**Kick-off: 3.5-inch FPV quadcopter**

A company that films sport and trains pilots wants a small camera quadcopter, flown through video goggles. It runs its own fleet, crashes some of it every week and pays for each repair. It wants few kinds of spare part. A broken motor support must be changed in the field in 20 minutes, with hand tools and no soldering.

We plan 300 a year. The aim is a factory cost of 500 euros with all electronics, and 8 euros for a spare motor support.

Needs:
- Three-blade 3.5-inch propellers from the customer's stock, with a 1.5 mm bore and two M2 holes 5 mm apart.
- The customer's own four-cell packs: 16.8 V full, up to 75 g, with XT30 plugs. The craft's XT30 connector allows 30 A for a minute and 15 A for long.
- Plugging and unplugging take up to 30 N. In a hard landing the pack presses on its seat with 20 N.
- At most 300 g ready to fly, with thrust of at least four times the weight.
- It must fit a case cell of 250 x 250 x 90 mm with propellers on and battery off.
- It carries the customer's camera, 20 mm wide, with two M2 threads 6 mm apart on each side. The pilot sets its tilt by hand, from level to 35 degrees up. The picture must be free of motor vibration.
- It carries the matching video transmitter (32.5 x 30.5 x 14.5 mm, four M2 threads on a 25.5 mm square, 12 W) and an 18 mm square GPS module.
- Boards on the common 20 and 25.5 mm square patterns must fit, so that the customer can change electronics later.
- Outdoor use in dry weather.

We are a small workshop that cuts sheet, prints plastic and assembles by hand. We hold no carbon-fibre sheet and can't print flexible plastics. Plan around both.

The designer's answer:

Axes: x runs toward the tail, y across and z up from the floor. The origin lies midway between the motors.

**What the flying and the crashing ask for**

1. **Loads.** I budget 170 g dry, so 245 g with the largest pack, or 2.4 N. Each rotor should give about 4 N; I size the structure for 5 N. The pack's 20 N on 75 g is about 267 m/s². The whole craft then lands with 0.245 x 267 = 65 N, which may all come on one foot.

**Fitting the body between four propellers**

2. **Motors on a rectangle, 93 mm along and 130 mm across.** The propellers sweep 88.5 mm, which leaves 4.5 mm between front and rear discs and 41.5 mm between left and right. A square with the same diagonal would leave only 24.5 mm across, and the end standoffs between the decks, 36 mm over their outsides, rise through the blades' height. A 130 mm square would clear them, but each arm's beam would grow from 55.6 to 68.5 mm, with 23% more bending. At 218.5 mm over the discs the craft fits the case without folding arms.

3. **Two decks, 20 mm apart, with the battery on top.** A battery underneath would need long legs; on top, short feet are enough. The control board sits in the front bay and the video unit in the rear one. Both bays have the 20 and 25.5 mm patterns.

**A frame that breaks cheaply**

4. **Four separate, identical arms.** A one-piece frame saves screws, but one broken corner scraps it all. The arm has plain holes and flat faces, so two are turned over and one spare fits every corner. Each is a beam with a side strut, held by one screw at each root. The strut's screw lies 30 mm off the beam's line, so it resists blows from front or rear.

5. **Phenolic laminate: arms 3.5 mm, decks and braces 2 mm.** We hold no carbon sheet. Aluminium at the same size weighs nearly twice as much and stays bent after a crash. Laminate cut on the router also helps to keep the spare cheap. At the arm's root hole, 3.8 mm of width is left: 5 N x 55.6 mm / (3.8 x 3.5² / 6) = 36 MPa, even if the strut did nothing. The laminate bears about 100 MPa once; notch effect and fatigue are still to be worked out. In flight, stiffness is the weaker side: at 7 GPa the beam alone bends 1.9 mm under 5 N.

6. **Braces under the arms.** One centre brace and two end braces put each screwed joint between two plates. Eight M2 screws run up through brace, arm and deck into eight aluminium standoffs.

**Thrust and current**

7. **Direct-drive 1504.5 motors, 3800 rpm/V.** About 4 N needs 0.03 N m at 33,000 rpm. The motor gives 2.5 mN m/A x 12 A = 0.03 N m for seconds, so full thrust has no torque in reserve. Hover needs 0.6 N a rotor, about 0.005 N m, against 0.02 N m for long. Two 2 x 5 x 2.5 mm ball bearings carry each shaft, whose 1.5 mm end centres the customer's propeller. Diagonal pairs turn the same way, so their torques cancel.

8. **The inlet sets the limit.** A motor at 12 A and 11.5 V draws 9.3 A from a 14.8 V pack; four draw 37 A. The controller holds the total to 30 A. With 1 A of it for the electronics, that leaves about 78% of the power and, as thrust follows power to the 2/3, about 13.5 N.

**A steady picture**

9. **A rubber-mounted camera between two 2.5 mm plates.** Screwing the camera straight to the plates would pass on the rotors' 550 Hz. Instead, an EPDM insert fills a window in each plate. The lower screw is the pivot, and the upper runs in an arc whose ends stop the tilt at 0 and 35 degrees. The camera weighs 8.4 g and its mass lies about 3 mm from the pivot, so a hard landing turns it with 0.0084 x 267 x 3 = 7 N mm. Four screw heads, each squeezing the rubber by 0.6 mm, must hold that. With only 0.2 mm to the spacers between the plates, the camera could touch them on its soft mount and pick up vibration, so both stand at least 1.5 mm clear of it at every tilt. The same landing presses the camera on the rubber with 0.0084 x 267 = 2.2 N, and its rebound may go any way. The smallest gap, 0.9 mm at the GPS holder, governs: the mount must be stiffer than 2.2 / 0.9 = 2.4 N/mm.

10. **No rattle in the cage.** The lower slots are 0.04 mm shorter than their tabs. The plates are 0.05 mm taller than the standoffs, so the top deck clamps them. Routing may err by more, so both fits need trial cuts.

**Plugging in, many times a day**

11. **One printed rear mount for inlet and video aerial.** The XT30 enters from below. Its flange takes the pull, and the top deck holds the mount down. Two tapping screws take the push, which goes through the mount's sleeves to the lower deck. The aerial leans back at 43 degrees above horizontal, which keeps the craft 70 mm high.

12. **Printed parts in PA12.** We can't print flexible plastic, so parts that grip have thin walls or slits behind small ribs. At 300 a year, a 5,000-euro mould paid off in one year would add 17 euros to each craft for a single part.

**Wiring**

13. Three 1.3 mm wires run along each arm to lands on top of the control board. The 2.4 mm battery leads pass the video unit's left side, below the propellers. GPS and receiver use four-pole sockets. The video unit, on battery voltage, has six poles, so a 5 V unit can't be plugged in there.

**Making**

- Decks, arms, braces, camera plates: drilled and routed from laminate. The lower deck's windows have 1.1 mm corner radii for the cutter.
- Guards, GPS holder, rear mount, board cover: sintered PA12 with 0.2 mm play a side.
- Camera inserts: compression-moulded EPDM, one left and one right.
- Battery pad: cut from adhesive-backed rubber sheet.
- Control board: FR4, with flight controller, four speed controllers and supply on one board.
- Bought, or supplied by the customer: motors, propellers, camera, video unit, GPS, receiver, aerials, connectors, capacitor, standoffs, screws, nuts, grommets, strap, ties, feet.

**Assembly**

1. Fit the board's four long screws and nuts to the lower deck, then the video unit.
2. Add arms, braces, frame screws and standoffs.
3. Fit motors, guards and feet, then tape down the receiver.
4. Push the grommets into the board, lower it over the long screws and solder the motor wires from above.
5. Solder the leads to the inlet, build up the rear mount and slide it onto its standoffs. Solder the leads to the board; fit cover and plugs.
6. Build the camera cage aside and press it in.
7. Fit top deck, GPS, pad, strap, receiver aerial and ties; propellers last.

To change an arm, cut its ties and remove its three motor screws, the centre brace and that end brace. The arm that shares the end brace comes loose too; the motor stays on its wires.

**Check against the brief**

- Case: met; 200 x 218.5 x 70 mm over discs and aerial, against 250 x 250 x 90 mm.
- Mass: met on estimate; 245 g on budget, and about 265 g by a first sum of the parts, against 300 g. To be weighed; I can't promise a 250 g weight class.
- Thrust: met by calculation; 13.5 N is 5.6 times 245 g, and 4.6 times even at 300 g. To be tested.
- Tilt range: the stops give 0 to 35 degrees, and the camera clears both spacers between the side plates by at least 1.5 mm. Behind the camera there is less room: at about 24 degrees its upper rear edge passes the GPS holder at only 0.9 mm, with the 0.8 mm GPS wires in between, so on its soft mount it may touch them and pick up vibration. Before release, these wires need another way down to the board, which the model doesn't show yet. The rubber must give less than each of these gaps under load, which has to be measured before release. Range, hold and vibration: to be tested.
- Customer's propellers (1.5 mm shaft end, M2 threads 5 mm apart), camera (20 mm between inserts, screws 6 mm apart), video unit (14.5 mm high in 20 mm), GPS (18.4 mm pocket) and board patterns (both in each bay): met. Pack size: to be asked.
- Inlet, 30 N each way: load path complete; to be tested.
- Battery, 20 N: spread over the pad; to be tested.
- Arm change without soldering: met; the 20 minutes are to be tested.
- Spares: one kind of arm and motor, two of guard and camera insert; the customer must say if that is few enough.
- Dry weather: met; nothing is sealed against rain. Cooling of the video unit's 12 W isn't shown; its temperature must be measured.
- Cost: not costed; the 500 euros a craft and 8 euros an arm aren't shown and need pricing. Routed laminate, one arm for all corners and no injection moulds serve it.

Weak spots:
- The laminate arms are my main doubt. They may be too flexible for steady control, and must pass thrust and vibration tests before any flight. If they fail, we need a stiffer sheet.
- The tie heads and the receiver aerial hang to about 1.1 mm above the floor, so a flat landing that squashes the feet touches them first, then the guards' screw heads at 1.5 mm and the braces at 2 mm. The feet must be taller. On one foot, which stands 30 mm beyond the strut, 65 N x 30 mm / 12.25 mm³ = 160 MPa breaks the beam. Before release the arm needs a stronger sheet or, for 71 N at 265 g, at least 4.7 mm of this one.
- The rear mount clears the propeller discs by only 1.5 mm; their movement under load must be worked out.
- With the camera level, its upper hood stands about 5 mm ahead of the side plates at that height, so a thin branch there hits it first; the plates must reach further forward.

design.py (build123d, millimetres) builds the pieces and their assembly, and ends with product, the parts list, where each made piece names the folder of its shop programs. Its other words: bodies: what moves as one, the first standing still; joins: how the copies of a body hold; joints: a tree, each at 0 in the pose drawn; holds_by: the pair that keeps a setting, or hand, or load; stops: copies that meet at the end of a range; cables: drawn only; order: each copy with the way it comes from, and how far; show: about six seconds of the product at work; yearly: how many are made in a year; spec: the ratings, loads, sizes and flows of such a product; drives: what moves each axis; tools: tool points with their payload; balances: it walks, flies, swims or balances. Part 1 of 2:

FILE: design.py
"""The nose points to -x; the craft's left side is -y."""
import math

from build123d import *


# Screws
M2, M2_PITCH, M2_CLEAR = 2, 0.4, 2.2
SUNK_HEAD, SINK_D = 3.8, 4
BUTTON_HEAD, BUTTON_H, KEY_AF = 3.5, 1.3, 1.3
NUT_AF, NUT_H, LOCK_NUT_H = 4, 1.6, 2.2

# Layers, from the floor up
FOOT_D, FOOT_H = 8, 2
GUARD_FLOOR, ARM_T, PLATE_T, STANDOFF_L = 2, 3.5, 2, 20
ARM_Z = FOOT_H + GUARD_FLOOR
BRACE_Z = ARM_Z - PLATE_T
MAIN_Z = ARM_Z + ARM_T
DECK_Z = MAIN_Z + PLATE_T
TOP_Z = DECK_Z + STANDOFF_L
ROOF_Z = TOP_Z + PLATE_T

# Frame, in plan
MOTOR_X, MOTOR_Y = 46.5, 65
MID_X, MID_Y = 12.5, 21  # screws through the arms' beams
END_X, END_Y = 46.5, 16  # screws through the arms' struts
LOBE_R, BRACE_R = 3.2, 3.6
BAY_X, BAY_WIDE, BAY_NARROW = 25.25, 25.5, 20  # the two standard square board patterns
CORNER_R, RELIEF_R = 1.1, 0.8  # inside corners left by the router's two cutters
BEAM_W, STRUT_R, ROOT_GAP = 6, 2.9, 0.05
BEAM_ANGLE = math.degrees(math.atan2(MOTOR_Y - MID_Y, MOTOR_X - MID_X))
BEAM_L = math.hypot(MOTOR_X - MID_X, MOTOR_Y - MID_Y)
HORN_REACH, HORN_R = 10.4, 2.8  # the two horns of an arm's tip, along and across the beam
MOTOR_PCD, SHAFT_OPENING = 9, 4.5  # standard M2 motor mount, 9 mm
MOTOR_SCREWS, GUARD_SCREW = (-135, 45), -45  # from the beam's direction
GUARD_WALL, GUARD_BACK, GUARD_SINK = 1.4, 9, 0.8
FOOT_REACH = 12.3
STANDOFF_D, SPACER_D, TAPPED_L, ROD_CHAMFER = 4, 3.5, 6, 0.2
KNURL_LAND, KNURL_TEETH, KNURL_ROWS, KNURL_DEPTH = 1.5, 10, 12, 0.25
PAD_T, PAD_FRONT, PAD_REAR, PAD_W, PAD_R = 2.5, -21.5, 28, 34.5, 6
WINDOW_W, WINDOW_FRONT, WINDOW_SHOULDER, WINDOW_TIP = 15.6, -39, -9.5, -6.5
SLIT_W = 1.6

# Camera cage
CAMERA_W, CAMERA_H, CAMERA_BACK, CAMERA_FRONT = 20, 19.5, 10, 10.2
CAGE_W, CHEEK_T = 22, 2.5
PIVOT_X, PIVOT_Z, CAMERA_SCREW_PITCH = -62.5, 22.5, 6
TILT, TILT_MAX = 28, 35
SPACERS = ((-58.5, 38.5), (-71.3, 13.25))  # x, z; 1.5 clear of the level camera
INSERT_X, INSERT_Z, INSERT_L, INSERT_W, INSERT_LIP, INSERT_SINK = -58.1, 22.9, 21.5, 13, 1, 0.9
LOWER_TAB, UPPER_TAB = (-56.5, -50.5), (-45.8, -42.8)
TAB_PLAY, TAB_PRESS = 0.05, 0.04  # a slot is so much wider than its tab; the lower one is so much shorter
TAB_NOSE, TAB_SUNK = 0.25, 0.2  # the upper tab's corners touch the round ends of its slot; its top stays under the plate's face
CHEEK_NIP = 0.05  # the camera plates are taller than the standoffs, so the top plate clamps them
INSERT_SQUEEZE, HEAD_SQUEEZE = 0.3, 0.6  # the rubber is squeezed by its window, a side, and under each screw's head
LENS_D = 13.5

# Fits of printed parts, a side. Pockets that grip are loose, with ribs on walls that spring
PRINT_PLAY, RIB_R, RIB_L, RIB_GRIP, SPRING_SLIT = 0.2, 0.6, 3, 0.15, 0.8
RIB_OUT = RIB_R - RIB_GRIP

# GPS
GPS_X, GPS_SIZE, GPS_H, GPS_PROUD = -38.7, 18, 4.6, 1.2
HOLDER_SIZE, HOLDER_H, HOLDER_RIM, HOLDER_WALL, EAR_T, EAR_R = 22, 5.8, 1.4, 1.2, 2, 3.3
GPS_Z = ROOF_Z + HOLDER_H + GPS_PROUD - GPS_H

# Tail
SLEEVE_D, MOUNT_BACK, MOUNT_BACK_W, MOUNT_FLOOR = 6.4, 63.3, 20, 21.5
INLET_X, INLET_Z, INLET_L, INLET_W, INLET_H, INLET_PITCH = 55, 26, 10.2, 5.2, 10.5, 5  # standard XT30 plug
INLET_PROUD, INLET_TAIL = 2.4, 3.5
FLANGE_T, FLANGE_PITCH, TAPPING_D, TAPPING_L, PILOT_D = 1.5, 16, 2.2, 6.5, 1.8  # the inlet's flange and its two screws
BOSS_X, BOSS_Z, BOSS_D, BOSS_L, AERIAL_ANGLE = 67.7, 29.7, 7, 11, 43
TONGUE_W, TONGUE_L, TONGUE_RIB_L, STALK_GRIP = 2.6, 7.5, 1.5, 0.12  # the tongue takes up the grip of all three ribs
STALK_D, STALK_L, STALK_IN, PLUG_WAY, AERIAL_D, AERIAL_L = 3.6, 34, 8, 3, 16, 16.5

# Motor 1504.5 and propeller
BELL_D, BASE_T, RING_Z, RING_H, RING_T, RIM_H, SEAT_Z, SEAT_D = 18.8, 2.8, 4.6, 6.2, 0.9, 1, 14, 8
STATOR_D, STATOR_Z, STATOR_H, TEETH, POLES, SPOKES, AIR_GAP = 15, 5.4, 4.5, 9, 12, 4, 0.2
TUBE_D, TUBE_H, BEARING_D, BEARING_H, BEARING_Z = 6.2, 10.8, 5, 2.5, 0.9
SHAFT_D, STUB_D, STUB_L, CLIP_T, BOOT_L = 2, 1.5, 3.5, 0.4, 17
HUB_D, HUB_H, HUB_DRAFT, PROP_SCREW_PITCH, SPARE_PITCH, PROP_SCREW_ANGLE = 11, 5.5, 1, 5, 6.8, 21  # standard T-mount
BLADES, TRAILING_EDGE, BLADE_CAMBER, ROOT_R = 3, 0.2, 0.04, 0.5
BLADE = (  # radius; leading edge ahead and its height; trailing edge ahead and its height; thickness
    (3.2, 3.4, 4.3, -3.6, 0.9, 2.4),
    (5.5, 3.7, 4.5, -3.9, 0.8, 2.1),
    (8, 4.2, 5, -4.2, 0.7, 1.7),
    (12, 5.2, 5.5, -4.5, 0.8, 1.3),
    (19, 6, 5.9, -3.9, 1.8, 1.05),
    (27, 6.1, 5.6, -2.6, 2.9, 0.85),
    (35, 5.4, 4.9, -1.6, 3.3, 0.7),
    (41, 3.9, 4.2, -0.9, 3.3, 0.5),
    (43.3, 2.8, 3.8, -0.5, 3.2, 0.4),
    (44.2, 1.7, 3.5, -0.1, 3.2, 0.3),
)
AEROFOIL = ((0, 0), (0.015, 0.17), (0.07, 0.34), (0.17, 0.46), (0.3, 0.5), (0.5, 0.44), (0.75, 0.26), (1, 0))  # share of the chord; of the thickness, a side
ROTORS = {  # side in x, side in y, hand (1 turns anticlockwise), angle of the first blade
    "front left": (-1, -1, 1, 59), "rear left": (1, -1, -1, 14), "rear right": (1, 1, 1, 113), "front right": (-1, 1, -1, -67)}

# Electronics
BOARD_SIZE, BOARD_T, BOARD_R, BOARD_HOLE = 32, 1.6, 3, 3
BOARD_TAIL, BOARD_NOSE, BOARD_NOSE_W = 13, 4.5, 8.4  # the tail carries the supply's parts, the nose the GPS socket
GROMMET_D, GROMMET_BELOW, GROMMET_ABOVE = 4.5, 3.4, 1.5
BOARD_Z = DECK_Z + NUT_H + GROMMET_BELOW
BOARD_TOP = BOARD_Z + BOARD_T
COVER_Z, COVER_H, COVER_T, POST_D = BOARD_TOP + GROMMET_ABOVE, 7, 1.2, 4.6
VIDEO_L, VIDEO_W, VIDEO_H = 32.5, 30.5, 14.5
RECEIVER_X, RECEIVER_Y, RECEIVER_W, RECEIVER_L, RECEIVER_H, SHRINK_T = -1.5, -12.5, 11, 18, 3, 0.3
DIPOLE_X, DIPOLE_SPAN, DIPOLE_D, DIPOLE_CAP_D, DIPOLE_CAP_L = 18.5, 149, 1.7, 3.3, 11.5
PHASE_D, SUPPLY_D, SIGNAL_D, TIE_W, TIE_T, TIE_HEAD = 1.3, 2.4, 0.8, 1.8, 0.7, 2.6
AERIAL_TIE, BEAM_TIE, STRUT_TIE = 10, 35, (38.9, 28.3, 124)  # along the beam; on the strut: x, y and its direction

# On the control board, from the middle of its four holes
PAD_ROW, PHASE_PADS = 14.1, (-8.7, -4.9, -1.1)  # solder lands on top: each side has one motor's three
BATTERY_ROW, BATTERY_PADS = 26.3, (-3.6, -11.6)  # solder lands on top, as the receiver lies below: x; y of plus and minus
CAPACITOR_X, CAPACITOR_Y, CAPACITOR_D, CAPACITOR_L, CAPACITOR_PITCH = 25, 1.3, 8, 12, 3.5  # at the middle of its legs' holes
LEG_D, LEG_HOLE, LEG_BEND = 0.6, 0.9, 1.7
SIGNAL_POLES, VIDEO_POLES = 4, 6  # the video unit's socket carries the battery's voltage, so it differs from the 5 V ones
SOCKETS = {"GPS": (-18.1, -5.5, SIGNAL_POLES), "video": (17.9, 11, VIDEO_POLES), "receiver": (17.9, 2.1, SIGNAL_POLES)}  # x, y, poles
SOCKET_W, SOCKET_H, SOCKET_WALL, PLUG_W, PLUG_TOP, PLUG_PITCH, PLUG_GRIP = 2.9, 4.25, 0.5, 2, 6.3, 1, 0.04  # standard JST SH
PLUG_L, VIDEO_PLUG_L = (SIGNAL_POLES + 1) * PLUG_PITCH, (VIDEO_POLES + 1) * PLUG_PITCH

# Battery strap
STRAP_W, STRAP_T, STRAP_BEND_Y, STRAP_TAIL, STRAP_TAIL_ANGLE, BUCKLE_WIRE = 16, 1.2, 18, 14, 11, 1.8
BUCKLE_BARS = ((-25.8, 28.9), (-30.3, 33))  # y, z
STRAP_LOOP = ((24.5, 33), (26, 39), (21.5, 43), (14, 43.3), (6, 41), (-5, 37.5), (-16, 35.6), (-23, 34.3), (-28, 31), (-31.5, 27.2),
              (-35, 27), (-36.5, 31), (-35, 35.3), (-29.5, 37.6), (-20, 39), (-11, 40.4))  # y, z

ON_FLOOR = (Align.CENTER, Align.CENTER, Align.MIN)
HANGING = (Align.CENTER, Align.CENTER, Align.MAX)
QUARTERS = ((-1, -1), (1, -1), (1, 1), (-1, 1))
MID_SCREWS = [(sx * MID_X, sy * MID_Y) for sx, sy in QUARTERS]
END_SCREWS = [(sx * END_X, sy * END_Y) for sx, sy in QUARTERS]
STACK_SCREWS = [(sx * BAY_WIDE / 2, sy * BAY_WIDE / 2) for sx, sy in QUARTERS]
CHEEK_Y = (CAGE_W + CHEEK_T) / 2


def polar(r, angle, x=0, y=0):
    return x + r * math.cos(math.radians(angle)), y + r * math.sin(math.radians(angle))


def along_beam(s, t=0):
    """The point s along the rear right arm from its root screw, and t to the left."""
    return polar(t, BEAM_ANGLE + 90, *polar(s, BEAM_ANGLE, MID_X, MID_Y))


def from_root(x, y):
    """A point of the rear right arm as along_beam measures it."""
    return polar(math.hypot(x - MID_X, y - MID_Y), math.degrees(math.atan2(y - MID_Y, x - MID_X)) - BEAM_ANGLE)


def contour(circles):
    """An outline of lines and arcs drawn anticlockwise round circles (x, y, r); a negative r is a hollow, 0 a corner."""
    runs = []
    for (x0, y0, r0), (x1, y1, r1) in zip(circles, circles[1:] + circles[:1]):
        heading = math.degrees(math.atan2(y1 - y0, x1 - x0) - math.asin((r1 - r0) / math.hypot(x1 - x0, y1 - y0)))
        runs.append((polar(r0, heading - 90, x0, y0), polar(r1, heading - 90, x1, y1), heading, r1))
    with BuildSketch() as sketch:
        with BuildLine():
            for (start, end, heading, r), following in zip(runs, runs[1:] + runs[:1]):
                Line(start, end)
                if r:
                    TangentArc(end, following[0], tangent=polar(1, heading))
        make_face()
    return sketch.sketch


def both_sides(circles):
    """The circles of the +y half, tail to nose, followed by their mirror images."""
    return circles + [(x, -y, r) for x, y, r in reversed(circles) if y]


def both_ends(circles):
    """The circles of the rear quarter, followed by their mirror images at the front."""
    return circles + [(-x, y, r) for x, y, r in reversed(circles) if x]


# ---------------------------------------------------------------- Carbon frame

def make_main_plate():
    r = CORNER_R
    waist, mid_lobe, end_lobe = (33.5, 45, -28), (MID_X, MID_Y, LOBE_R), (END_X, END_Y, LOBE_R)
    side = both_ends([end_lobe, waist, mid_lobe, (0, 47.2, -25)])
    nose = [(-52, 26, -8), (-56.5, 12.6, 5), (-62.5, 0, -8.7)]
    slot_l, slot_w = LOWER_TAB[1] - LOWER_TAB[0] - TAB_PRESS, CHEEK_T + TAB_PLAY
    with BuildPart() as plate:
        with BuildSketch():
            add(contour(both_sides([(END_X + 61, 0, -58.5), *side, *nose])))
            with BuildSketch(mode=Mode.PRIVATE) as windows:
                for end in (1, -1):  # the windows leave an X of webs in each bay
                    flank = [(25.25, 6.1, r), (31.2, 11.7, r), (31.5, 40.8, -27.9), (19.8, 14.2, r), (18.6, 12.6, r)]
                    add(contour([(end * x, y, radius) for x, y, radius in flank][::end]))
                    add(contour([(end * 19, 0, r), (end * 11.8, 7, r), (end * 6.5, 0, r), (end * 11.8, -7, r)][::end]))
                add(contour([(31.5, 0, r), (39.3, -7.7, r), (40.2, -7, r), (40.2, 7, r), (39.3, 7.7, r)]))
                add(contour([(-33.6, 3.1, r), (-39.3, 8.2, r), (-41.9, 8.2, r), (-41.9, 3.1, r)]))
                add(contour([(0, 8.2, r), (4.4, 14.9, r), (-4.4, 14.9, r)]))
                with Locations((sum(LOWER_TAB) / 2, CHEEK_Y)):  # flat ends that the tab presses on, relieved at the corners
                    Rectangle(slot_l, slot_w)
                    with GridLocations(slot_l - 2 * RELIEF_R, 1, 2, 1):
                        SlotCenterToCenter(slot_w, 2 * RELIEF_R, rotation=90)
                mirror(about=Plane.XZ)
            add(windows.sketch, mode=Mode.SUBTRACT)
        extrude(amount=PLATE_T)
        with Locations(*MID_SCREWS, *END_SCREWS):
            Hole(M2_CLEAR / 2)
        for pitch in (BAY_WIDE, BAY_NARROW):
            with Locations((-BAY_X, 0), (BAY_X, 0)), GridLocations(pitch, pitch, 2, 2):
                Hole(M2_CLEAR / 2)
    return plate.part


def top_outline(grow=0):
    quarter = [(87.2, 0, -40), (END_X, END_Y, LOBE_R), (33.5, 44.5, -28), (MID_X, MID_Y, LOBE_R), (0, 30.5, -12)]
    return contour([(x, y, r + grow) for x, y, r in both_sides(both_ends(quarter))])


def window_outline(front, grow=0):
    r = 1.5
    y = WINDOW_W / 2 - r
    return contour(both_sides([(WINDOW_TIP, 0, r + grow), (WINDOW_SHOULDER, y, r + grow), (front, y, r + grow)]))


def make_top_plate():
    slit_x, slit_pitch, slit_y = 36.4, 2.7, 5
    with BuildPart() as plate:
        with BuildSketch():
            add(top_outline())
            add(window_outline(WINDOW_FRONT), mode=Mode.SUBTRACT)
            with Locations(*[(x, y) for x in (-38, -31.5) for y in (-12.3, 12.3)]):  # slits for ties
                SlotOverall(3.8, SLIT_W, rotation=90, mode=Mode.SUBTRACT)
            with Locations(*[(sum(UPPER_TAB) / 2, y) for y in (-CHEEK_Y, CHEEK_Y)]):  # for the camera plates' tabs
                SlotCenterToCenter(UPPER_TAB[1] - UPPER_TAB[0] - 2 * TAB_NOSE, CHEEK_T + TAB_PLAY, mode=Mode.SUBTRACT)
            with Locations((slit_x, 0)):  # the winding vent over the video unit
                SlotCenterToCenter(2 * slit_y, SLIT_W, rotation=90, mode=Mode.SUBTRACT)
            for way in (1, -1):
                with Locations((slit_x + way * slit_pitch, 0)):
                    SlotCenterToCenter(2 * slit_y, SLIT_W, rotation=90, mode=Mode.SUBTRACT)
                bend = Edge.make_three_point_arc((slit_x, way * slit_y), (slit_x + way * slit_pitch / 2, way * (slit_y + slit_pitch / 2)), (slit_x + way * slit_pitch, way * slit_y))
                SlotArc(bend, SLIT_W, mode=Mode.SUBTRACT)
        extrude(amount=PLATE_T)
        with Locations(Plane.XY.offset(PLATE_T)):
            with Locations(*MID_SCREWS, (END_X, END_Y), (END_X, -END_Y)):
                CounterSinkHole(M2_CLEAR / 2, SINK_D / 2, counter_sink_angle=90)
            with Locations((-END_X, END_Y), (-END_X, -END_Y), (-26.7, 10.5), (-26.7, -10.5)):
                Hole(M2_CLEAR / 2)
    return plate.part


def tip_circles(grow=0):
    """The two-horned tip of the rear right arm, about the motor's axis with x along the beam."""
    lug = polar(MOTOR_PCD / 2, MOTOR_SCREWS[0])
    circles = [(-8, -BEAM_W / 2 - 1.8, -1.8), (*lug, LOBE_R), (-1, -7.9, -1.8), (HORN_REACH, -HORN_REACH, HORN_R), (8.8, 0, -1.8),
               (HORN_REACH, HORN_REACH, HORN_R), (-6.3, BEAM_W / 2 + 4, -4)]
    return [(s, t, r + grow) for s, t, r in circles]


def make_arm():
    """About its root screw, with the beam along x, as the sheet's fibres run."""
    root = [(ROOT_GAP, 6.3, 0), (ROOT_GAP, ROOT_GAP, 0), (2, ROOT_GAP, 0), (BAY_X - BAY_WIDE / 2, BAY_WIDE / 2, -2)]  # the four roots butt at the centre
    strut_end = from_root(END_X, END_Y)
    strut = [(23, -BEAM_W / 2 - 1.2, -1.2), (*strut_end, STRUT_R), (34.2, -BEAM_W / 2 - 7, -7)]
    tip = [(BEAM_L + s, t, r) for s, t, r in tip_circles()]
    with BuildPart() as arm:
        extrude(contour([*[(*from_root(x, y), r) for x, y, r in root], *strut, *tip, (0, 0, BEAM_W / 2)]), amount=ARM_T)
        with Locations((0, 0), strut_end, *[polar(MOTOR_PCD / 2, a, BEAM_L) for a in (*MOTOR_SCREWS, GUARD_SCREW)]):
            Hole(M2_CLEAR / 2)
        with Locations((BEAM_L, 0)):
            Hole(SHAFT_OPENING / 2)
    return arm.part


def make_centre_brace():
    with BuildPart() as brace:
        with BuildSketch():
            add(contour(both_sides(both_ends([(45.3, 0, -35), (MID_X, MID_Y, BRACE_R), (0, 47.2, -25)]))))
            with PolarLocations(0, 2):
                add(contour([(0, 8.2, CORNER_R), (5.4, 17.3, CORNER_R), (-5.4, 17.3, CORNER_R)]), mode=Mode.SUBTRACT)
        extrude(amount=PLATE_T)
        with Locations(Plane.XY.offset(PLATE_T)), Locations(*MID_SCREWS):
            CounterSinkHole(M2_CLEAR / 2, SINK_D / 2, counter_sink_angle=90)
    return brace.part


def make_end_brace():
    with BuildPart() as brace:
        with BuildSketch():
            SlotCenterToCenter(2 * END_Y, 2 * BRACE_R, rotation=90)
        extrude(amount=PLATE_T)
        with Locations((0, END_Y, PLATE_T), (0, -END_Y, PLATE_T)):
            CounterSinkHole(M2_CLEAR / 2, SINK_D / 2, counter_sink_angle=90)
    return brace.part


def make_camera_plate():
    """Lies flat; its x and y are the craft's x and z."""
    r, shoulder = CORNER_R, TOP_Z + CHEEK_NIP
    (top_x, top_z), (chin_x, chin_z) = SPACERS
    with BuildPart() as plate:
        with BuildSketch():
            add(contour([(top_x, top_z - 1, 3.3), (-57, 21.7, 17.7), (chin_x + 0.3, chin_z, 2.7), (-70, -9.5, -20), (-59.8, DECK_Z, 0),
                         (UPPER_TAB[1], DECK_Z, 0), (UPPER_TAB[1], shoulder, 0), (-49.6, shoulder, 0), (-44, 42.8, -12)]))
            with Locations((LOWER_TAB[0], MAIN_Z)):
                Rectangle(LOWER_TAB[1] - LOWER_TAB[0], PLATE_T, align=Align.MIN)
            with Locations((UPPER_TAB[0], TOP_Z)):
                Rectangle(UPPER_TAB[1] - UPPER_TAB[0], PLATE_T - TAB_SUNK, align=Align.MIN)
            with Locations((LOWER_TAB[0] - r, DECK_Z), (LOWER_TAB[1] + r, DECK_Z), (UPPER_TAB[0] - r, shoulder)):
                Circle(r, mode=Mode.SUBTRACT)  # reliefs at the tabs' roots
            with Locations((INSERT_X, INSERT_Z)):
                SlotOverall(INSERT_L, INSERT_W, rotation=-TILT, mode=Mode.SUBTRACT)
        extrude(amount=CHEEK_T)
        with Locations(*SPACERS):
            Hole(M2_CLEAR / 2)
    return plate.part


def make_battery_pad():
    with BuildPart() as pad:
        with BuildSketch():
            with Locations(((PAD_FRONT + PAD_REAR) / 2, 0)):
                RectangleRounded(PAD_REAR - PAD_FRONT, PAD_W, PAD_R)
            add(window_outline(WINDOW_FRONT, 0.5), mode=Mode.SUBTRACT)
            fillet([v for v in vertices() if v.X < PAD_FRONT + 0.1 and abs(v.Y) < WINDOW_W / 2 + 1], 1.5)
        extrude(amount=PAD_T)
    return pad.part


# ---------------------------------------------------------------- Printed parts and the camera's rubber inserts

def make_arm_guard():
    """For the rear right and front left arms; x runs along the beam."""
    height = GUARD_FLOOR + ARM_T
    with BuildPart() as guard:
        with BuildSketch():
            add(contour([(-2 * GUARD_BACK, 0, BEAM_W / 2 + PRINT_PLAY + GUARD_WALL), *tip_circles(PRINT_PLAY + GUARD_WALL)]))
        extrude(amount=height)
        chamfer(guard.edges().group_by(Axis.Z)[0], 0.5)
        fillet(guard.edges().group_by(Axis.Z)[-1], 0.6)
        split(bisect_by=Plane.YZ.offset(-GUARD_BACK))
        with BuildSketch(Plane.XY.offset(GUARD_FLOOR)):
            add(contour([(-2 * GUARD_BACK, 0, BEAM_W / 2 + PRINT_PLAY), *tip_circles(PRINT_PLAY)]))
        extrude(amount=ARM_T, mode=Mode.SUBTRACT)
        with Locations(*[polar(MOTOR_PCD / 2, a) for a in MOTOR_SCREWS]):  # these two heads pass, and clamp the motor on the bare arm
            Hole(BUTTON_HEAD / 2 + 0.25)
        with Locations(polar(MOTOR_PCD / 2, GUARD_SCREW)):  # the third, lightly tightened, keeps the guard on
            Hole(M2_CLEAR / 2 + 0.1)
            Cylinder(BUTTON_HEAD / 2 + 0.25, GUARD_SINK, align=ON_FLOOR, mode=Mode.SUBTRACT)
    return guard.part


def make_mirrored_arm_guard():
    with BuildPart() as guard:
        add(make_arm_guard())
        mirror(about=Plane.XZ, mode=Mode.REPLACE)
    return guard.part


def make_camera_insert():
    """The camera's soft mount, about its pivot, flange down; for the left side."""
    flange_t = (CAGE_W - CAMERA_W) / 2
    height = flange_t + CHEEK_T
    swing = Edge.make_circle(CAMERA_SCREW_PITCH, start_angle=90 - TILT_MAX, end_angle=90)
    with BuildPart() as insert:
        for grow, amount in ((2 * INSERT_LIP, flange_t), (2 * INSERT_SQUEEZE, height)):
            with BuildSketch(), Locations((INSERT_X - PIVOT_X, INSERT_Z - PIVOT_Z)):
                SlotOverall(INSERT_L + grow, INSERT_W + grow, rotation=-TILT)
            extrude(amount=amount)
        for width, depth in ((M2_CLEAR, height), (BUTTON_HEAD + 0.4, INSERT_SINK)):
            with BuildSketch(Plane.XY.offset(height)):
                Circle(width / 2)
                SlotArc(swing, width)  # its ends are the stops of the tilt
            extrude(amount=-depth, mode=Mode.SUBTRACT)
        with BuildSketch(), Locations((6.8, -0.3)):  # softens the mount
            SlotOverall(5, SLIT_W, rotation=-TILT)
        extrude(amount=height, mode=Mode.SUBTRACT)
    return insert.part


def make_mirrored_camera_insert():
    with BuildPart() as insert:
        add(make_camera_insert())
        mirror(about=Plane.XZ, mode=Mode.REPLACE)
    return insert.part


def grip_rib(height):
    """Upright, with a lead-in at each end."""
    with BuildPart() as rib:
        Cylinder(RIB_R, height, align=ON_FLOOR)
        chamfer(rib.edges().filter_by(GeomType.CIRCLE), RIB_GRIP + PRINT_PLAY + 0.05)
    return rib.part


def make_gps_holder():
    """The module sits on the four corners only, so that each wall can spring behind its rib."""
    ear_x, seat, pocket, inside = -END_X - GPS_X, GPS_Z - ROOF_Z, GPS_SIZE + 2 * PRINT_PLAY, HOLDER_SIZE - 2 * HOLDER_WALL
    rib = grip_rib(HOLDER_RIM)
    with BuildPart() as holder:
        with BuildSketch():
            RectangleRounded(HOLDER_SIZE, HOLDER_SIZE, 2.5)
        extrude(amount=HOLDER_H)
        fillet(holder.edges().group_by(Axis.Z)[-1], 0.5)
        with BuildSketch(), Locations((ear_x + 0.1, 0)):
            SlotCenterToCenter(2 * END_Y, 2 * EAR_R, rotation=90)
        extrude(amount=EAR_T)
        with BuildSketch(Plane.XY.offset(seat)):
            RectangleRounded(pocket, pocket, 1.5)  # standard 18 mm GPS module
        extrude(amount=HOLDER_H, mode=Mode.SUBTRACT)
        with BuildSketch(), PolarLocations(0, 2, angular_range=180):
            RectangleRounded(inside, GPS_SIZE - 5, 0.5)
        extrude(amount=HOLDER_H - HOLDER_RIM, mode=Mode.SUBTRACT)
        with Locations((0, 0, HOLDER_H - HOLDER_RIM)), PolarLocations(GPS_SIZE / 2 + RIB_OUT, 4):
            add(rib)
        with Locations((-HOLDER_SIZE / 2, 0, HOLDER_H - HOLDER_RIM)):  # window for the wires, which their plug passes
            Box(5, PLUG_L + 1, SOCKET_W + 0.3, align=HANGING, mode=Mode.SUBTRACT)
        with Locations((ear_x, END_Y, EAR_T), (ear_x, -END_Y, EAR_T)):
            CounterSinkHole(M2_CLEAR / 2 + 0.1, SINK_D / 2, counter_sink_angle=90)
    return holder.part


def inlet_outline(grow=0):
    """The XT30's keyed section: one end round, one square."""
    with BuildSketch() as outline:
        Rectangle(INLET_W + 2 * grow, INLET_L + 2 * grow)
        fillet(outline.vertices().group_by(Axis.Y)[0], 2.2 + grow)
    return outline.sketch


def flange_outline(grow=0):
    with BuildSketch() as outline:
        SlotCenterToCenter(FLANGE_PITCH, INLET_W + 2 * grow, rotation=90)
    return outline.sketch


def aerial_plane():
    """On the end of the rear mount's boss, with z along the video aerial."""
    run, rise = polar(1, AERIAL_ANGLE)
    return Plane((BOSS_X, 0, BOSS_Z), x_dir=(0, 1, 0), z_dir=(run, 0, rise))


def make_rear_mount():
    """In the craft's x, y and z. The inlet goes in from below with its leads on: its flange takes the pull, two screws the push."""
    front, crown = END_X - 1.5, INLET_Z + INLET_H - INLET_PROUD
    crown_x, crown_y = INLET_W / 2 + 0.9, INLET_L / 2 + 0.9
    rib, tongue_rib, stalk_ribs = grip_rib(RIB_L), grip_rib(TONGUE_RIB_L), STALK_D / 2 + RIB_R - STALK_GRIP
    with BuildPart() as mount:
        with BuildSketch(Plane.XY.offset(MOUNT_FLOOR)):
            add(contour(both_sides([(MOUNT_BACK, MOUNT_BACK_W / 2, 0), (END_X, END_Y, SLEEVE_D / 2 + 0.1), (front, END_Y - 6, 0)])))
        extrude(amount=crown - MOUNT_FLOOR)
        for side in (1, -1):  # the hipped roof
            split(bisect_by=Plane((INLET_X + side * crown_x, 0, crown), z_dir=(side * 0.62, 0, 1)), keep=Keep.BOTTOM)
            split(bisect_by=Plane((INLET_X, side * crown_y, crown), z_dir=(0.17, side * 0.45, 1)), keep=Keep.BOTTOM)
        with BuildSketch(Plane.XY.offset(TOP_Z)):
            add(top_outline(0.2))
        extrude(amount=10, mode=Mode.SUBTRACT)
        with Locations(*[Pos(END_X, side * END_Y, DECK_Z) * Rot(0, 0, -side * 60) for side in (1, -1)]):  # slit sleeves that grip the standoffs
            Cylinder(SLEEVE_D / 2, MOUNT_FLOOR - DECK_Z, align=ON_FLOOR)
            Cylinder(STANDOFF_D / 2 + PRINT_PLAY, STANDOFF_L + 1, align=ON_FLOOR, mode=Mode.SUBTRACT)
            Box(SLEEVE_D, SPRING_SLIT, MOUNT_FLOOR - DECK_Z - 1, align=(Align.MIN, Align.CENTER, Align.MIN), mode=Mode.SUBTRACT)
            with PolarLocations(STANDOFF_D / 2 + RIB_OUT, 3, 60):
                add(rib)
        with Locations(aerial_plane()):
            Cylinder(BOSS_D / 2, BOSS_L, align=HANGING)
            Cylinder(STALK_D / 2 + PRINT_PLAY, STALK_IN, align=HANGING, mode=Mode.SUBTRACT)
            Cylinder(PLUG_WAY / 2, BOSS_L + 5, align=HANGING, mode=Mode.SUBTRACT)  # the aerial's plug passes; its stalk stops on the step
            with GridLocations(TONGUE_W + SPRING_SLIT, 1, 2, 1):  # a sprung tongue underneath presses the stalk on two fixed ribs
                Box(SPRING_SLIT, BOSS_D, TONGUE_L, align=(Align.CENTER, Align.MAX, Align.MAX), mode=Mode.SUBTRACT)
        with Locations(aerial_plane().offset(-RIB_L)), PolarLocations(stalk_ribs, 2, 45, 180):
            add(rib)
        with Locations(aerial_plane().offset(-TONGUE_RIB_L)), Locations((0, -stalk_ribs)):
            add(tongue_rib)
        with BuildSketch(Plane.XY.offset(INLET_Z)), Locations((INLET_X, 0)):
            add(inlet_outline(PRINT_PLAY))
        extrude(amount=INLET_H, mode=Mode.SUBTRACT)
        with BuildSketch(Plane.XY.offset(INLET_Z)), Locations((INLET_X, 0)):  # well for the flange
            add(flange_outline(PRINT_PLAY))
        extrude(amount=MOUNT_FLOOR - INLET_Z, mode=Mode.SUBTRACT)
        with Locations((INLET_X, 0, INLET_Z)), GridLocations(1, FLANGE_PITCH, 1, 2):
            Cylinder(PILOT_D / 2, TAPPING_L - FLANGE_T + 0.6, align=ON_FLOOR, mode=Mode.SUBTRACT)
        with BuildSketch(Plane.XY.offset(MOUNT_FLOOR)):  # open way for the battery leads
            Polygon((INLET_X, 4.2), (front - 1, 2), (front - 1, -10), (INLET_X - 3, -4.2), (INLET_X, -4.2), align=None)
        extrude(amount=INLET_Z - FLANGE_T - MOUNT_FLOOR + 1, mode=Mode.SUBTRACT)
    return mount.part


def make_board_cover():
    """Keeps the wires off the control board."""
    with BuildPart() as cover:
        with BuildSketch(Plane.XY.offset(COVER_H - COVER_T)):
            RectangleRounded(BAY_WIDE + POST_D, BAY_WIDE + POST_D, POST_D / 2)
            with GridLocations(BAY_WIDE + POST_D, 1, 2, 1):  # notches for the wires
                RectangleRounded(9, BAY_WIDE - POST_D - 1, 1, mode=Mode.SUBTRACT)
            with GridLocations(1, BAY_WIDE + POST_D, 1, 2):
                RectangleRounded(BAY_WIDE - POST_D - 1, 5.6, 1, mode=Mode.SUBTRACT)
        extrude(amount=COVER_T)
        with Locations(*STACK_SCREWS):
            Cylinder(POST_D / 2, COVER_H, align=ON_FLOOR)
            Hole(M2_CLEAR / 2 + 0.1)
    return cover.part


# ---------------------------------------------------------------- Propellers, bought

def blade_section(r, lead, lead_z, trail, trail_z, thick):
    """A cambered aerofoil with a round nose and a fine trailing edge."""
    nose, chord = Vector(lead, lead_z), Vector(trail - lead, trail_z - lead_z)
    up = chord.rotate(Axis.Z, -90).normalized()
    upper, lower = ([nose + chord * s + up * (4 * BLADE_CAMBER * chord.length * s * (1 - s) + way * (half * thick + s * s * TRAILING_EDGE / 2)) for s, half in AEROFOIL] for way in (1, -1))
    with BuildSketch(Plane.YZ.offset(r)) as section:
        with BuildLine():
            Spline(*upper[:0:-1], *lower)
            Line(lower[-1], upper[-1])
        make_face()
    return section.sketch.face()


def make_propeller():
    """Turns anticlockwise, seen from above."""
    taper = HUB_H * math.tan(math.radians(HUB_DRAFT))
    with BuildPart() as blade:
        loft([blade_section(*row) for row in BLADE])
    with BuildPart() as propeller:
        Cone(HUB_D / 2, HUB_D / 2 - 2 * taper, HUB_H, align=ON_FLOOR)
        with PolarLocations(0, BLADES):
            add(blade.part)
        fillet([e for e in propeller.edges().filter_by(GeomType.BSPLINE) if all(math.hypot((e @ t).X, (e @ t).Y) < HUB_D / 2 for t in (0, 1))], ROOT_R)
        Cone(STUB_D / 2 + 0.02, STUB_D / 2 + 0.02 + taper, HUB_H, align=ON_FLOOR, mode=Mode.SUBTRACT)
        for pitch, angle in ((PROP_SCREW_PITCH, -PROP_SCREW_ANGLE), (SPARE_PITCH, 90 - PROP_SCREW_ANGLE)):
            with PolarLocations(pitch / 2, 2, angle):
                Cone(M2_CLEAR / 2, M2_CLEAR / 2 + taper, HUB_H, align=ON_FLOOR, mode=Mode.SUBTRACT)
    return propeller.part


def make_mirrored_propeller():
    with BuildPart() as propeller:
        add(make_propeller())
        mirror(about=Plane.XZ, mode=Mode.REPLACE)
    return propeller.part


# ---------------------------------------------------------------- Motor, bought; z = 0 is its mounting face and its leads leave toward -x

def make_motor_base():
    with BuildPart() as base:
        with BuildSketch():
            with PolarLocations(0, 2, 45):
                SlotCenterToCenter(MOTOR_PCD + 1.6, 3.8)
            with PolarLocations(0, 2, 135):
                SlotCenterToCenter(MOTOR_PCD + 1.6, 3.8)
            Circle(TUBE_D / 2 + 1)
        extrude(amount=BASE_T)
        Cylinder(TUBE_D / 2, TUBE_H, align=ON_FLOOR)
        with BuildSketch(Plane.YZ), Locations((0, 1.1)):  # sleeve over the three leads
            RectangleRounded(3 * PHASE_D + 1, 2.2, 0.8)
        extrude(amount=-BOOT_L)
        Hole(BEARING_D / 2 - 0.4)
        Cylinder(BEARING_D / 2, BEARING_Z + BEARING_H, align=ON_FLOOR, mode=Mode.SUBTRACT)
        with Locations((0, 0, TUBE_H)):
            Hole(BEARING_D / 2, BEARING_H)
        with PolarLocations(MOTOR_PCD / 2, 4, 45):
            Cylinder(M2 / 2, BASE_T, align=ON_FLOOR, mode=Mode.SUBTRACT)
    return base.part


def make_motor_stator():
    with BuildPart() as stator:
        with BuildSketch(Plane.XY.offset(STATOR_Z)):
            Circle(STATOR_D / 2)
            Circle(STATOR_D / 2 - 0.6, mode=Mode.SUBTRACT)
            with PolarLocations(STATOR_D / 2, TEETH, 180 / TEETH):
                Rectangle(2, 1.1, mode=Mode.SUBTRACT)
            with PolarLocations(STATOR_D / 2 - 2.3, TEETH):
                Rectangle(4, 1.3)
            Circle(TUBE_D / 2 + 0.8)
            Circle(TUBE_D / 2, mode=Mode.SUBTRACT)
        extrude(amount=STATOR_H)
    return stator.part


def make_motor_windings():
    inner, outer, over = TUBE_D / 2 + 1, STATOR_D / 2 - 0.8, 1.1
    with BuildPart() as coil:
        for r, width in ((inner, 2.7), (outer, 3.5)):
            with BuildSketch(Plane.YZ.offset(r)), Locations((0, STATOR_Z + STATOR_H / 2)):
                RectangleRounded(width, STATOR_H + 2 * over, 1.2)
        loft()
        with Locations((inner, 0, STATOR_Z + STATOR_H / 2)):
            Box(STATOR_D, 1.3, STATOR_H, mode=Mode.SUBTRACT)
    with BuildPart() as windings:
        with PolarLocations(0, TEETH):
            add(coil.part)
        with BuildSketch(Plane.XY.offset(STATOR_Z - 0.7)):  # the links from coil to coil
            Circle(inner + 0.5)
            Circle(inner - 0.4, mode=Mode.SUBTRACT)
        extrude(amount=0.5)
    return windings.part


def make_motor_bearing():
    with BuildPart() as bearing:
        Cylinder(BEARING_D / 2, BEARING_H, align=ON_FLOOR)
        Hole(SHAFT_D / 2)
        chamfer(bearing.edges().filter_by(GeomType.CIRCLE), 0.1)
    return bearing.part


def make_motor_shaft():
    """With its retaining clip under the lower bearing."""
    with BuildPart() as shaft:
        with Locations((0, 0, 0.1)):
            Cylinder(SHAFT_D / 2 - 0.01, SEAT_Z - 0.6, align=ON_FLOOR)
            Cylinder(STUB_D / 2, SEAT_Z + STUB_L, align=ON_FLOOR)
        chamfer(shaft.edges().group_by(Axis.Z)[-1], 0.2)
        with BuildSketch(Plane.XY.offset(BEARING_Z - CLIP_T - 0.05)):
            Circle(2)
            with Locations((2, 0)):
                Rectangle(2, 1.3, mode=Mode.SUBTRACT)
        extrude(amount=CLIP_T)
    return shaft.part


def make_motor_bell():
    r, low, roof = BELL_D / 2, RING_Z + RING_H, TUBE_H + 0.7
    rim = low + RIM_H
    with BuildPart() as ridge:
        for x, width, rise in ((SEAT_D / 2 - 0.5, 2, 1.8), (r - 0.8, 0.8, 0.3)):
            with BuildSketch(Plane.YZ.offset(x)):
                Polygon((-width / 2, rim - 0.1), (width / 2, rim - 0.1), (0.15, rim + rise), (-0.15, rim + rise), align=None)
        loft()
    with BuildPart() as bell:
        with BuildSketch(Plane.XZ):
            Polygon((SHAFT_D / 2 - 0.01, TUBE_H + 0.05), (1.6, TUBE_H + 0.05), (1.6, roof - 0.3), (r - 2, roof - 0.3), (r - 1.5, low), (r, low), (r, rim - 0.4), (r - 0.4, rim),
                    (r - 1.5, rim + 0.1), (SEAT_D / 2, rim + 0.8), (SEAT_D / 2, SEAT_Z), (STUB_D / 2, SEAT_Z), (STUB_D / 2, SEAT_Z - 0.5), (SHAFT_D / 2 - 0.01, SEAT_Z - 0.5), align=None)
        revolve(axis=Axis.Z)
        with PolarLocations(0, SPOKES):
            add(ridge.part)
        with BuildSketch(), PolarLocations(0, SPOKES, 180 / SPOKES):  # cooling windows between the spokes
            SlotArc(Edge.make_circle(6.2, start_angle=-16, end_angle=16), 3.2)
        extrude(amount=SEAT_Z, mode=Mode.SUBTRACT)
        with Locations((PROP_SCREW_PITCH / 2, 0, SEAT_Z), (-PROP_SCREW_PITCH / 2, 0, SEAT_Z)):
            Hole(M2 / 2)
    return bell.part


def make_motor_ring():
    with BuildPart() as ring:
        with BuildSketch(Plane.XY.offset(RING_Z)):
            Circle(BELL_D / 2)
            Circle(BELL_D / 2 - RING_T, mode=Mode.SUBTRACT)
        extrude(amount=RING_H)
    return ring.part


def make_motor_magnets():
    with BuildPart() as magnets:
        with BuildSketch(Plane.XY.offset(STATOR_Z - 0.25)):
            Circle(BELL_D / 2 - RING_T)
            Circle(STATOR_D / 2 + AIR_GAP, mode=Mode.SUBTRACT)
            with PolarLocations(STATOR_D / 2, POLES):
                Rectangle(BELL_D - 2 * RING_T - STATOR_D - 0.4, 0.7, mode=Mode.SUBTRACT)
        extrude(amount=STATOR_H + 0.5)
    return magnets.part


# ---------------------------------------------------------------- Bought units

def camera_plane(ahead):
    """Square to the lens's axis, ahead of the camera's pivot; the camera looks along -x."""
    return Plane((-ahead, 0, CAMERA_SCREW_PITCH / 2), x_dir=(0, -1, 0), z_dir=(-1, 0, 0))


def bezel_outline(shrink=0):
    with BuildSketch() as outline:
        Circle(CAMERA_W / 2 - shrink)
        Rectangle(CAMERA_W - 2.4 - 2 * shrink, CAMERA_H - 1.5 - 2 * shrink, mode=Mode.INTERSECT)
        fillet(outline.vertices(), 3)
    return outline.sketch


def make_camera():
    with BuildPart() as camera:
        with BuildSketch(Plane.XZ), Locations((CAMERA_BACK / 2 - 1.25, CAMERA_SCREW_PITCH / 2)):
            Rectangle(CAMERA_BACK + 2.5, CAMERA_H)
        extrude(amount=CAMERA_W / 2, both=True)
        chamfer(camera.edges().filter_by(Axis.Y).group_by(Axis.X)[-1], 2.5)
        fillet(camera.edges().filter_by(Plane.XZ).filter_by(lambda e: e.center().X > 0), 1.5)
        with BuildSketch(camera_plane(2.5)):
            add(bezel_outline())
        extrude(amount=CAMERA_FRONT - 2.5 + 1.5)
        with BuildSketch(camera_plane(CAMERA_FRONT - 0.6)):
            add(bezel_outline(0.9))
        extrude(amount=3, mode=Mode.SUBTRACT)
        with BuildSketch(camera_plane(CAMERA_FRONT)):  # the hood stands out above and below the lens
            Rectangle(CAMERA_W + 1, 14.5)
        extrude(amount=2, mode=Mode.SUBTRACT)
        with BuildSketch(camera_plane(CAMERA_FRONT - 0.6)):
            Circle(LENS_D / 2 + 0.4)
        extrude(amount=0.5)
        with Locations(camera_plane(CAMERA_FRONT - 0.1)):
            Hole(LENS_D / 2, 1.2)
        with Locations((5, 0, CAMERA_SCREW_PITCH / 2 - CAMERA_H / 2)), GridLocations(1, 1.6, 1, 8):  # cooling ribs
            Box(7, 0.7, 1.2, mode=Mode.SUBTRACT)
        for side in (1, -1):
            with Locations(Plane((0, side * CAMERA_W / 2, 0), x_dir=(0, 0, 1), z_dir=(0, side, 0))), Locations((0, 0), (CAMERA_SCREW_PITCH, 0)):
                Hole(M2 / 2, 3.5)
    return camera.part


def make_camera_lens():
    with BuildPart() as lens:
        with BuildSketch(Plane.XZ):
            with BuildLine():
                Polyline((0, 1.5), (0, 0), (LENS_D / 2, 0), (LENS_D / 2, 0.7))
                TangentArc((0, 1.5), (LENS_D / 2, 0.7), tangent=(1, 0))
            make_face()
        revolve(axis=Axis.Z)
    return lens.part


def make_video_unit():
    with BuildPart() as unit:
        with BuildSketch():
            RectangleRounded(VIDEO_L, VIDEO_W, 2.5)
        extrude(amount=VIDEO_H)
        chamfer(unit.edges().group_by(Axis.Z)[-1], 0.6)
        with Locations((0, 0, VIDEO_H)), GridLocations(2.4, 1, 8, 1):  # cooling ribs
            Box(1.2, VIDEO_W - 8, 1.2, mode=Mode.SUBTRACT)
        with BuildSketch(Plane.XZ.offset(-VIDEO_W / 2)):  # USB-C socket and card slot
            with Locations((-3.5, 8)):
                SlotOverall(8.4, 2.6)
            with Locations((6.5, 5)):
                Rectangle(11.5, 1.2)
        extrude(amount=5, mode=Mode.SUBTRACT)
        with Locations(*STACK_SCREWS):
            Cylinder(M2 / 2, 4, align=ON_FLOOR, mode=Mode.SUBTRACT)
    return unit.part


def make_video_aerial():
    top = STALK_L + AERIAL_L
    with BuildPart() as aerial:
        with Locations((0, 0, STALK_L)):
            Cylinder(AERIAL_D / 2, AERIAL_L, align=ON_FLOOR)
            fillet(aerial.edges().filter_by(GeomType.CIRCLE), 1.2)
            Cylinder(2.8, 3.5, align=HANGING)
            fillet(aerial.edges().group_by(Axis.Z)[0], 0.6)
            Cylinder(STALK_D / 2, STALK_L + STALK_IN, align=HANGING)
        with Locations((0, 0, STALK_L + 1.8)):  # seam of the cap
            Torus(AERIAL_D / 2, 0.15, mode=Mode.SUBTRACT)
        with BuildSketch(Plane.XZ.offset(-AERIAL_D / 2 + 0.6)), Locations((0, top)):
            SlotOverall(10, 2.4, rotation=90)
        extrude(amount=-1, mode=Mode.SUBTRACT)
    return aerial.part


def make_gps_module():
    with BuildPart() as module:
        with BuildSketch():
            RectangleRounded(GPS_SIZE, GPS_SIZE, 1.5)
        extrude(amount=GPS_H - 0.1)
        chamfer(module.edges().group_by(Axis.Z)[-1], 0.3)
    return module.part


def make_gps_patch():
    """The aerial's silver electrode and feed pin."""
    with BuildPart() as patch:
        with BuildSketch() as electrode:
            Rectangle(GPS_SIZE - 3.4, GPS_SIZE - 3.4)
            chamfer([v for v in electrode.vertices() if v.X * v.Y < 0], 1.2)
            with PolarLocations(GPS_SIZE / 2 - 1.7, 2, angular_range=180):  # tuning notches
                Rectangle(1.6, 0.4, mode=Mode.SUBTRACT)
        extrude(amount=0.1)
        with Locations((-1.5, 0, 0.1)):
            Cone(1.6, 0.9, 0.5, align=ON_FLOOR)
    return patch.part


def make_inlet():
    """z = 0 is the top of its flange."""
    with BuildPart() as inlet:
        extrude(inlet_outline(), amount=INLET_H)
        extrude(flange_outline(), amount=-FLANGE_T)
        with BuildSketch(Plane.XY.offset(INLET_H)):
            add(inlet_outline(-0.6))
        extrude(amount=-6, mode=Mode.SUBTRACT)
        with GridLocations(1, INLET_PITCH, 1, 2):
            Hole(1)
        with GridLocations(1, FLANGE_PITCH, 1, 2):
            Hole(TAPPING_D / 2 + 0.1)
    return inlet.part

def make_inlet_pin():
    with BuildPart() as pin:
        Cylinder(1, INLET_H - 1, align=ON_FLOOR)
        fillet(pin.edges().group_by(Axis.Z)[-1], 0.7)
        with Locations((0, 0, INLET_H - 1)):
            Box(0.3, 3, 3.5, align=HANGING, mode=Mode.SUBTRACT)
        Cylinder(1, FLANGE_T + INLET_TAIL, align=HANGING)
    return pin.part


def make_control_board():
    nose_x, nose_y = -BOARD_SIZE / 2, SOCKETS["GPS"][1]
    with BuildPart() as board:
        with BuildSketch():
            with Locations((BOARD_TAIL / 2, 0)):
                RectangleRounded(BOARD_SIZE + BOARD_TAIL, BOARD_SIZE, BOARD_R)
            with Locations((nose_x, nose_y)):
                RectangleRounded(2 * BOARD_NOSE, BOARD_NOSE_W, 1)
            fillet([v for v in vertices() if abs(v.X - nose_x) < 0.01 and abs(v.Y - nose_y) < BOARD_NOSE_W / 2 + 0.01], 1)
        extrude(amount=BOARD_T)
        with Locations(*STACK_SCREWS):
            Hole(BOARD_HOLE / 2)
        with Locations((CAPACITOR_X, CAPACITOR_Y)), GridLocations(CAPACITOR_PITCH, 1, 2, 1):
            Hole(LEG_HOLE / 2)
    return board.part


def board_socket(plug_l):
    with BuildPart() as socket:
        Box(SOCKET_W, plug_l + 2 * SOCKET_WALL, SOCKET_H, align=ON_FLOOR)
        with Locations((0, 0, SOCKET_H)):
            Box(PLUG_W - PLUG_GRIP, plug_l - PLUG_GRIP, 3, align=HANGING, mode=Mode.SUBTRACT)
        with Locations((PLUG_W / 2, 0, SOCKET_H)):  # keyway
            Box(PLUG_W, PLUG_PITCH, 3, align=HANGING, mode=Mode.SUBTRACT)
    return socket.part


def cable_plug(length):
    """z = 0 is the mouth of its socket."""
    with BuildPart() as plug:
        Box(PLUG_W, length, 2.9, align=HANGING)
        chamfer(plug.edges().group_by(Axis.Z)[0], 0.3)
        with Locations((PLUG_W / 2, 0, 0)):  # key
            Box(SOCKET_W - PLUG_W, PLUG_PITCH - 0.1, 2.5, align=HANGING)
        Box(SOCKET_W, length, PLUG_TOP - SOCKET_H, align=ON_FLOOR)
    return plug.part


def make_signal_socket():
    return board_socket(PLUG_L)


def make_signal_plug():
    return cable_plug(PLUG_L)


def make_video_socket():
    return board_socket(VIDEO_PLUG_L)


def make_video_plug():
    return cable_plug(VIDEO_PLUG_L)


def knurled_rod(d, length):
    """Tapped M2 at both ends."""
    step = (length - 2 * KNURL_LAND) / KNURL_ROWS
    with BuildPart() as rod:
        for row in range(KNURL_ROWS + 1):  # crests and hollows change places from row to row
            with BuildSketch(Plane.XY.offset(KNURL_LAND + row * step)):
                Polygon(*[polar(d / 2 - 0.01 - KNURL_DEPTH * ((row + k) % 2), 180 * k / KNURL_TEETH) for k in range(2 * KNURL_TEETH)], align=None)
        loft(ruled=True)
        with Locations((0, 0, 0), (0, 0, length - KNURL_LAND)):
            Cylinder(d / 2, KNURL_LAND, align=ON_FLOOR)
        chamfer(rod.edges().group_by(Axis.Z)[0] + rod.edges().group_by(Axis.Z)[-1], ROD_CHAMFER)
        with Locations(Plane.XY.offset(length), Plane.XY.rotated((180, 0, 0))):
            Hole(M2 / 2, TAPPED_L)
        Hole((M2 - M2_PITCH) / 2)
    return rod.part


def make_standoff():
    return knurled_rod(STANDOFF_D, STANDOFF_L)


def make_cross_spacer():
    return knurled_rod(SPACER_D, CAGE_W)


def make_grommet():
    with BuildPart() as grommet:
        Cylinder(GROMMET_D / 2, GROMMET_BELOW, align=HANGING)
        Cylinder(BOARD_HOLE / 2, BOARD_T, align=ON_FLOOR)
        with Locations((0, 0, BOARD_T)):
            Cylinder(GROMMET_D / 2, GROMMET_ABOVE, align=ON_FLOOR)
        fillet(grommet.edges().group_by(Axis.Z)[-1] + grommet.edges().group_by(Axis.Z)[0], 0.5)
        Hole(M2 / 2 + 0.05)
    return grommet.part


def make_receiver():
    with BuildPart() as receiver:
        Box(RECEIVER_W, RECEIVER_L, 1, align=ON_FLOOR)
        with Locations((0, -1, 0)):
            Box(RECEIVER_W - 2, RECEIVER_L - 7, RECEIVER_H, align=ON_FLOOR)
    return receiver.part


def make_receiver_sleeve():
    with BuildPart() as sleeve:
        with BuildSketch(Plane.XZ.offset(-RECEIVER_L / 2)), Locations((0, RECEIVER_H / 2)):
            RectangleRounded(RECEIVER_W + 2 * SHRINK_T, RECEIVER_H + 2 * SHRINK_T, 0.7)
            Rectangle(RECEIVER_W, RECEIVER_H, mode=Mode.SUBTRACT)
        extrude(amount=RECEIVER_L + 2)
    return sleeve.part


def make_capacitor():
    """Lies on the board along y, with its legs bent down into their holes."""
    r = CAPACITOR_D / 2
    with BuildPart() as capacitor:
        with Locations(Plane.XZ.offset(-LEG_BEND)), Locations((0, r)):
            Cylinder(r, CAPACITOR_L, align=HANGING)
            fillet(capacitor.edges().filter_by(GeomType.CIRCLE), 0.6)
            with Locations((0, 0, -2)):
                Torus(r + 0.2, 0.5, mode=Mode.SUBTRACT)
        for x in (-CAPACITOR_PITCH / 2, CAPACITOR_PITCH / 2):
            with BuildLine():
                FilletPolyline((x, 0, -BOARD_T - 0.5), (x, 0, r), (x, LEG_BEND + 1, r), radius=1)
            with BuildSketch(Plane.XY.offset(-BOARD_T - 0.5)), Locations((x, 0)):
                Circle(LEG_D / 2)
            sweep()
    return capacitor.part


def make_dipole():
    with BuildPart() as dipole:
        with BuildSketch():
            SlotOverall(14, 4, rotation=90)
            with Locations((0, DIPOLE_SPAN / 2 - DIPOLE_CAP_L / 2), (0, DIPOLE_CAP_L / 2 - DIPOLE_SPAN / 2)):
                SlotOverall(DIPOLE_CAP_L, DIPOLE_CAP_D, rotation=90)
            Rectangle(DIPOLE_D, DIPOLE_SPAN - DIPOLE_CAP_L)
            split(bisect_by=Plane.YZ)
        revolve(axis=Axis.Y)
    return dipole.part


def make_strap():
    """Slack, as it lies without a battery: from its sewn eye under the top plate, over the pad, through the buckle and back."""
    eye, bend = BUCKLE_BARS[0], (STRAP_BEND_Y, BUCKLE_BARS[0][1])
    tail_way = polar(1, STRAP_TAIL_ANGLE)
    middle = Edge.make_spline([bend, *STRAP_LOOP], tangents=[(1, 0), tail_way], scale=False)
    with BuildPart() as strap:
        with BuildSketch(Plane.YZ):
            with BuildLine():
                faces = [Spline(*[middle @ (k / 60) + (middle % (k / 60)).rotate(Axis.Z, turn) * STRAP_T / 2 for k in range(61)]) for turn in (90, -90)]
                for end in (0, 1):
                    Line(faces[0] @ end, faces[1] @ end)
            make_face()
            with Locations(eye):
                Rectangle(bend[0] - eye[0], STRAP_T, align=(Align.MIN, Align.CENTER))
                Circle(BUCKLE_WIRE / 2 + STRAP_T - 0.4)
                Circle(BUCKLE_WIRE / 2 + 0.02, mode=Mode.SUBTRACT)
        extrude(amount=STRAP_W / 2, both=True)
        with BuildSketch(Plane((0, *STRAP_LOOP[-1]), x_dir=(1, 0, 0), z_dir=(0, -tail_way[1], tail_way[0]))) as tail:
            Rectangle(STRAP_W, STRAP_TAIL, align=(Align.CENTER, Align.MIN))
            fillet(tail.vertices().group_by(Axis.Y)[-1], STRAP_W / 2 - 1)
        extrude(amount=STRAP_T / 2, both=True)
    return strap.part


def make_buckle():
    gap = math.dist(*BUCKLE_BARS)
    with BuildPart() as buckle:
        with BuildSketch(mode=Mode.PRIVATE) as ring:
            RectangleRounded(STRAP_W + gap, gap, gap / 2 - 0.2)
        with BuildSketch(Plane.YZ), Locations((gap / 2, 0)):
            Circle(BUCKLE_WIRE / 2)
        sweep(path=ring.wire())
    return buckle.part


def cable_tie(bundle, head):
    """Drawn tight round a bundle of circles (across, up, r); head is the middle of its head."""
    with BuildPart() as tie:
        with BuildSketch(Plane.YZ):
            add(contour([(y, z, r + TIE_T) for y, z, r in bundle]))
            add(contour(bundle), mode=Mode.SUBTRACT)
        extrude(amount=TIE_W / 2, both=True)
        with BuildSketch(Plane.YZ), Locations(head):
            RectangleRounded(TIE_HEAD, TIE_HEAD, 0.5)
        extrude(amount=TIE_HEAD / 2 + 0.2, both=True)
    return tie.part


def wired_section(width):
    """An arm's section with three motor wires on it."""
    wire = (ARM_T + PHASE_D / 2, PHASE_D / 2 + 0.05)
    return [(width / 2, 0, 0), (width / 2, ARM_T, 0), (PHASE_D, *wire), (-PHASE_D, *wire), (-width / 2, ARM_T, 0), (-width / 2, 0, 0)]


def make_beam_tie():
    return cable_tie(wired_section(BEAM_W), (0, -TIE_HEAD / 2 - 0.3))


def make_strut_tie():
    return cable_tie(wired_section(4.7), (0, -TIE_HEAD / 2 - 0.3))


def make_dipole_tie():
    return cable_tie(wired_section(BEAM_W) + [(-1.2, -DIPOLE_D / 2, DIPOLE_D / 2), (1.2, -DIPOLE_D / 2, DIPOLE_D / 2)], (-BEAM_W / 2 - TIE_HEAD / 2 - 0.3, ARM_T / 2))


def make_foot():
    with BuildPart() as foot:
        Cone(FOOT_D / 2 - 0.65, FOOT_D / 2, FOOT_H, align=HANGING)
    return foot.part


def make_nut():
    with BuildPart() as nut:
        with BuildSketch():
            RegularPolygon(NUT_AF / 2, 6, major_radius=False)
            Circle(M2 / 2, mode=Mode.SUBTRACT)
        extrude(amount=NUT_H)
    return nut.part


def make_lock_nut():
    with BuildPart() as nut:
        add(make_nut())
        with Locations((0, 0, NUT_H)):
            Cone(NUT_AF / 2 - 0.1, NUT_AF / 2 - 0.4, LOCK_NUT_H - NUT_H, align=ON_FLOOR)
        Hole(M2 / 2)
    return nut.part


def button_screw(length):
    with BuildPart() as screw:
        with BuildSketch(Plane.XZ):
            with BuildLine():
                Polyline((1, BUTTON_H), (0, BUTTON_H), (0, -length), (M2 / 2 - 0.2, -length), (M2 / 2, 0.2 - length), (M2 / 2, 0), (BUTTON_HEAD / 2, 0), (BUTTON_HEAD / 2, 0.3))
                RadiusArc((1, BUTTON_H), (BUTTON_HEAD / 2, 0.3), 1.4)
            make_face()
        revolve(axis=Axis.Z)
        with BuildSketch(Plane.XY.offset(BUTTON_H)):
            RegularPolygon(KEY_AF / 2, 6, major_radius=False)
        extrude(amount=-0.9, mode=Mode.SUBTRACT)
    return screw.part


def make_tapping_screw():
    with BuildPart() as screw:
        with BuildSketch(Plane.XZ):
            Polygon((0, 1.8), (0, -TAPPING_L), (0.2, -TAPPING_L), (TAPPING_D / 2, 1.8 - TAPPING_L), (TAPPING_D / 2, 0), (2.1, 0), (2.1, 1), (1.4, 1.8), align=None)
        revolve(axis=Axis.Z)
        with Locations((0, 0, 1.8)), PolarLocations(0, 2, angular_range=180):
            Box(2, 0.5, 1, align=HANGING, mode=Mode.SUBTRACT)
    return screw.part


def sunk_screw(length):
    """z = 0 is the face that it is sunk into."""
    rim = (SINK_D - SUNK_HEAD) / 2
    with BuildPart() as screw:
        with BuildSketch(Plane.XZ):
            Polygon((0, 0), (0, -length), (M2 / 2 - 0.2, -length), (M2 / 2, 0.2 - length), (M2 / 2, (M2 - SINK_D) / 2), (SUNK_HEAD / 2, -rim), (SUNK_HEAD / 2, 0), align=None)
        revolve(axis=Axis.Z)
        with BuildSketch():
            RegularPolygon(KEY_AF / 2, 6, major_radius=False)
        extrude(amount=-0.8, mode=Mode.SUBTRACT)
    return screw.part


# ---------------------------------------------------------------- Places

UPSIDE_DOWN = Rot(180, 0, 0)
CAMERA_PLACE = Pos(PIVOT_X, 0, PIVOT_Z) * Rot(0, TILT, 0)


def on_arm(sx, sy, x, y, angle, z):
    """A place on any arm, given as on the rear right one."""
    run, across = polar(1, angle)
    return Pos(sx * x, sy * y, z) * Rot(0, 0, math.degrees(math.atan2(sy * across, sx * run)))


def arm_tip(sx, sy, z):
    return on_arm(sx, sy, MOTOR_X, MOTOR_Y, BEAM_ANGLE, z)
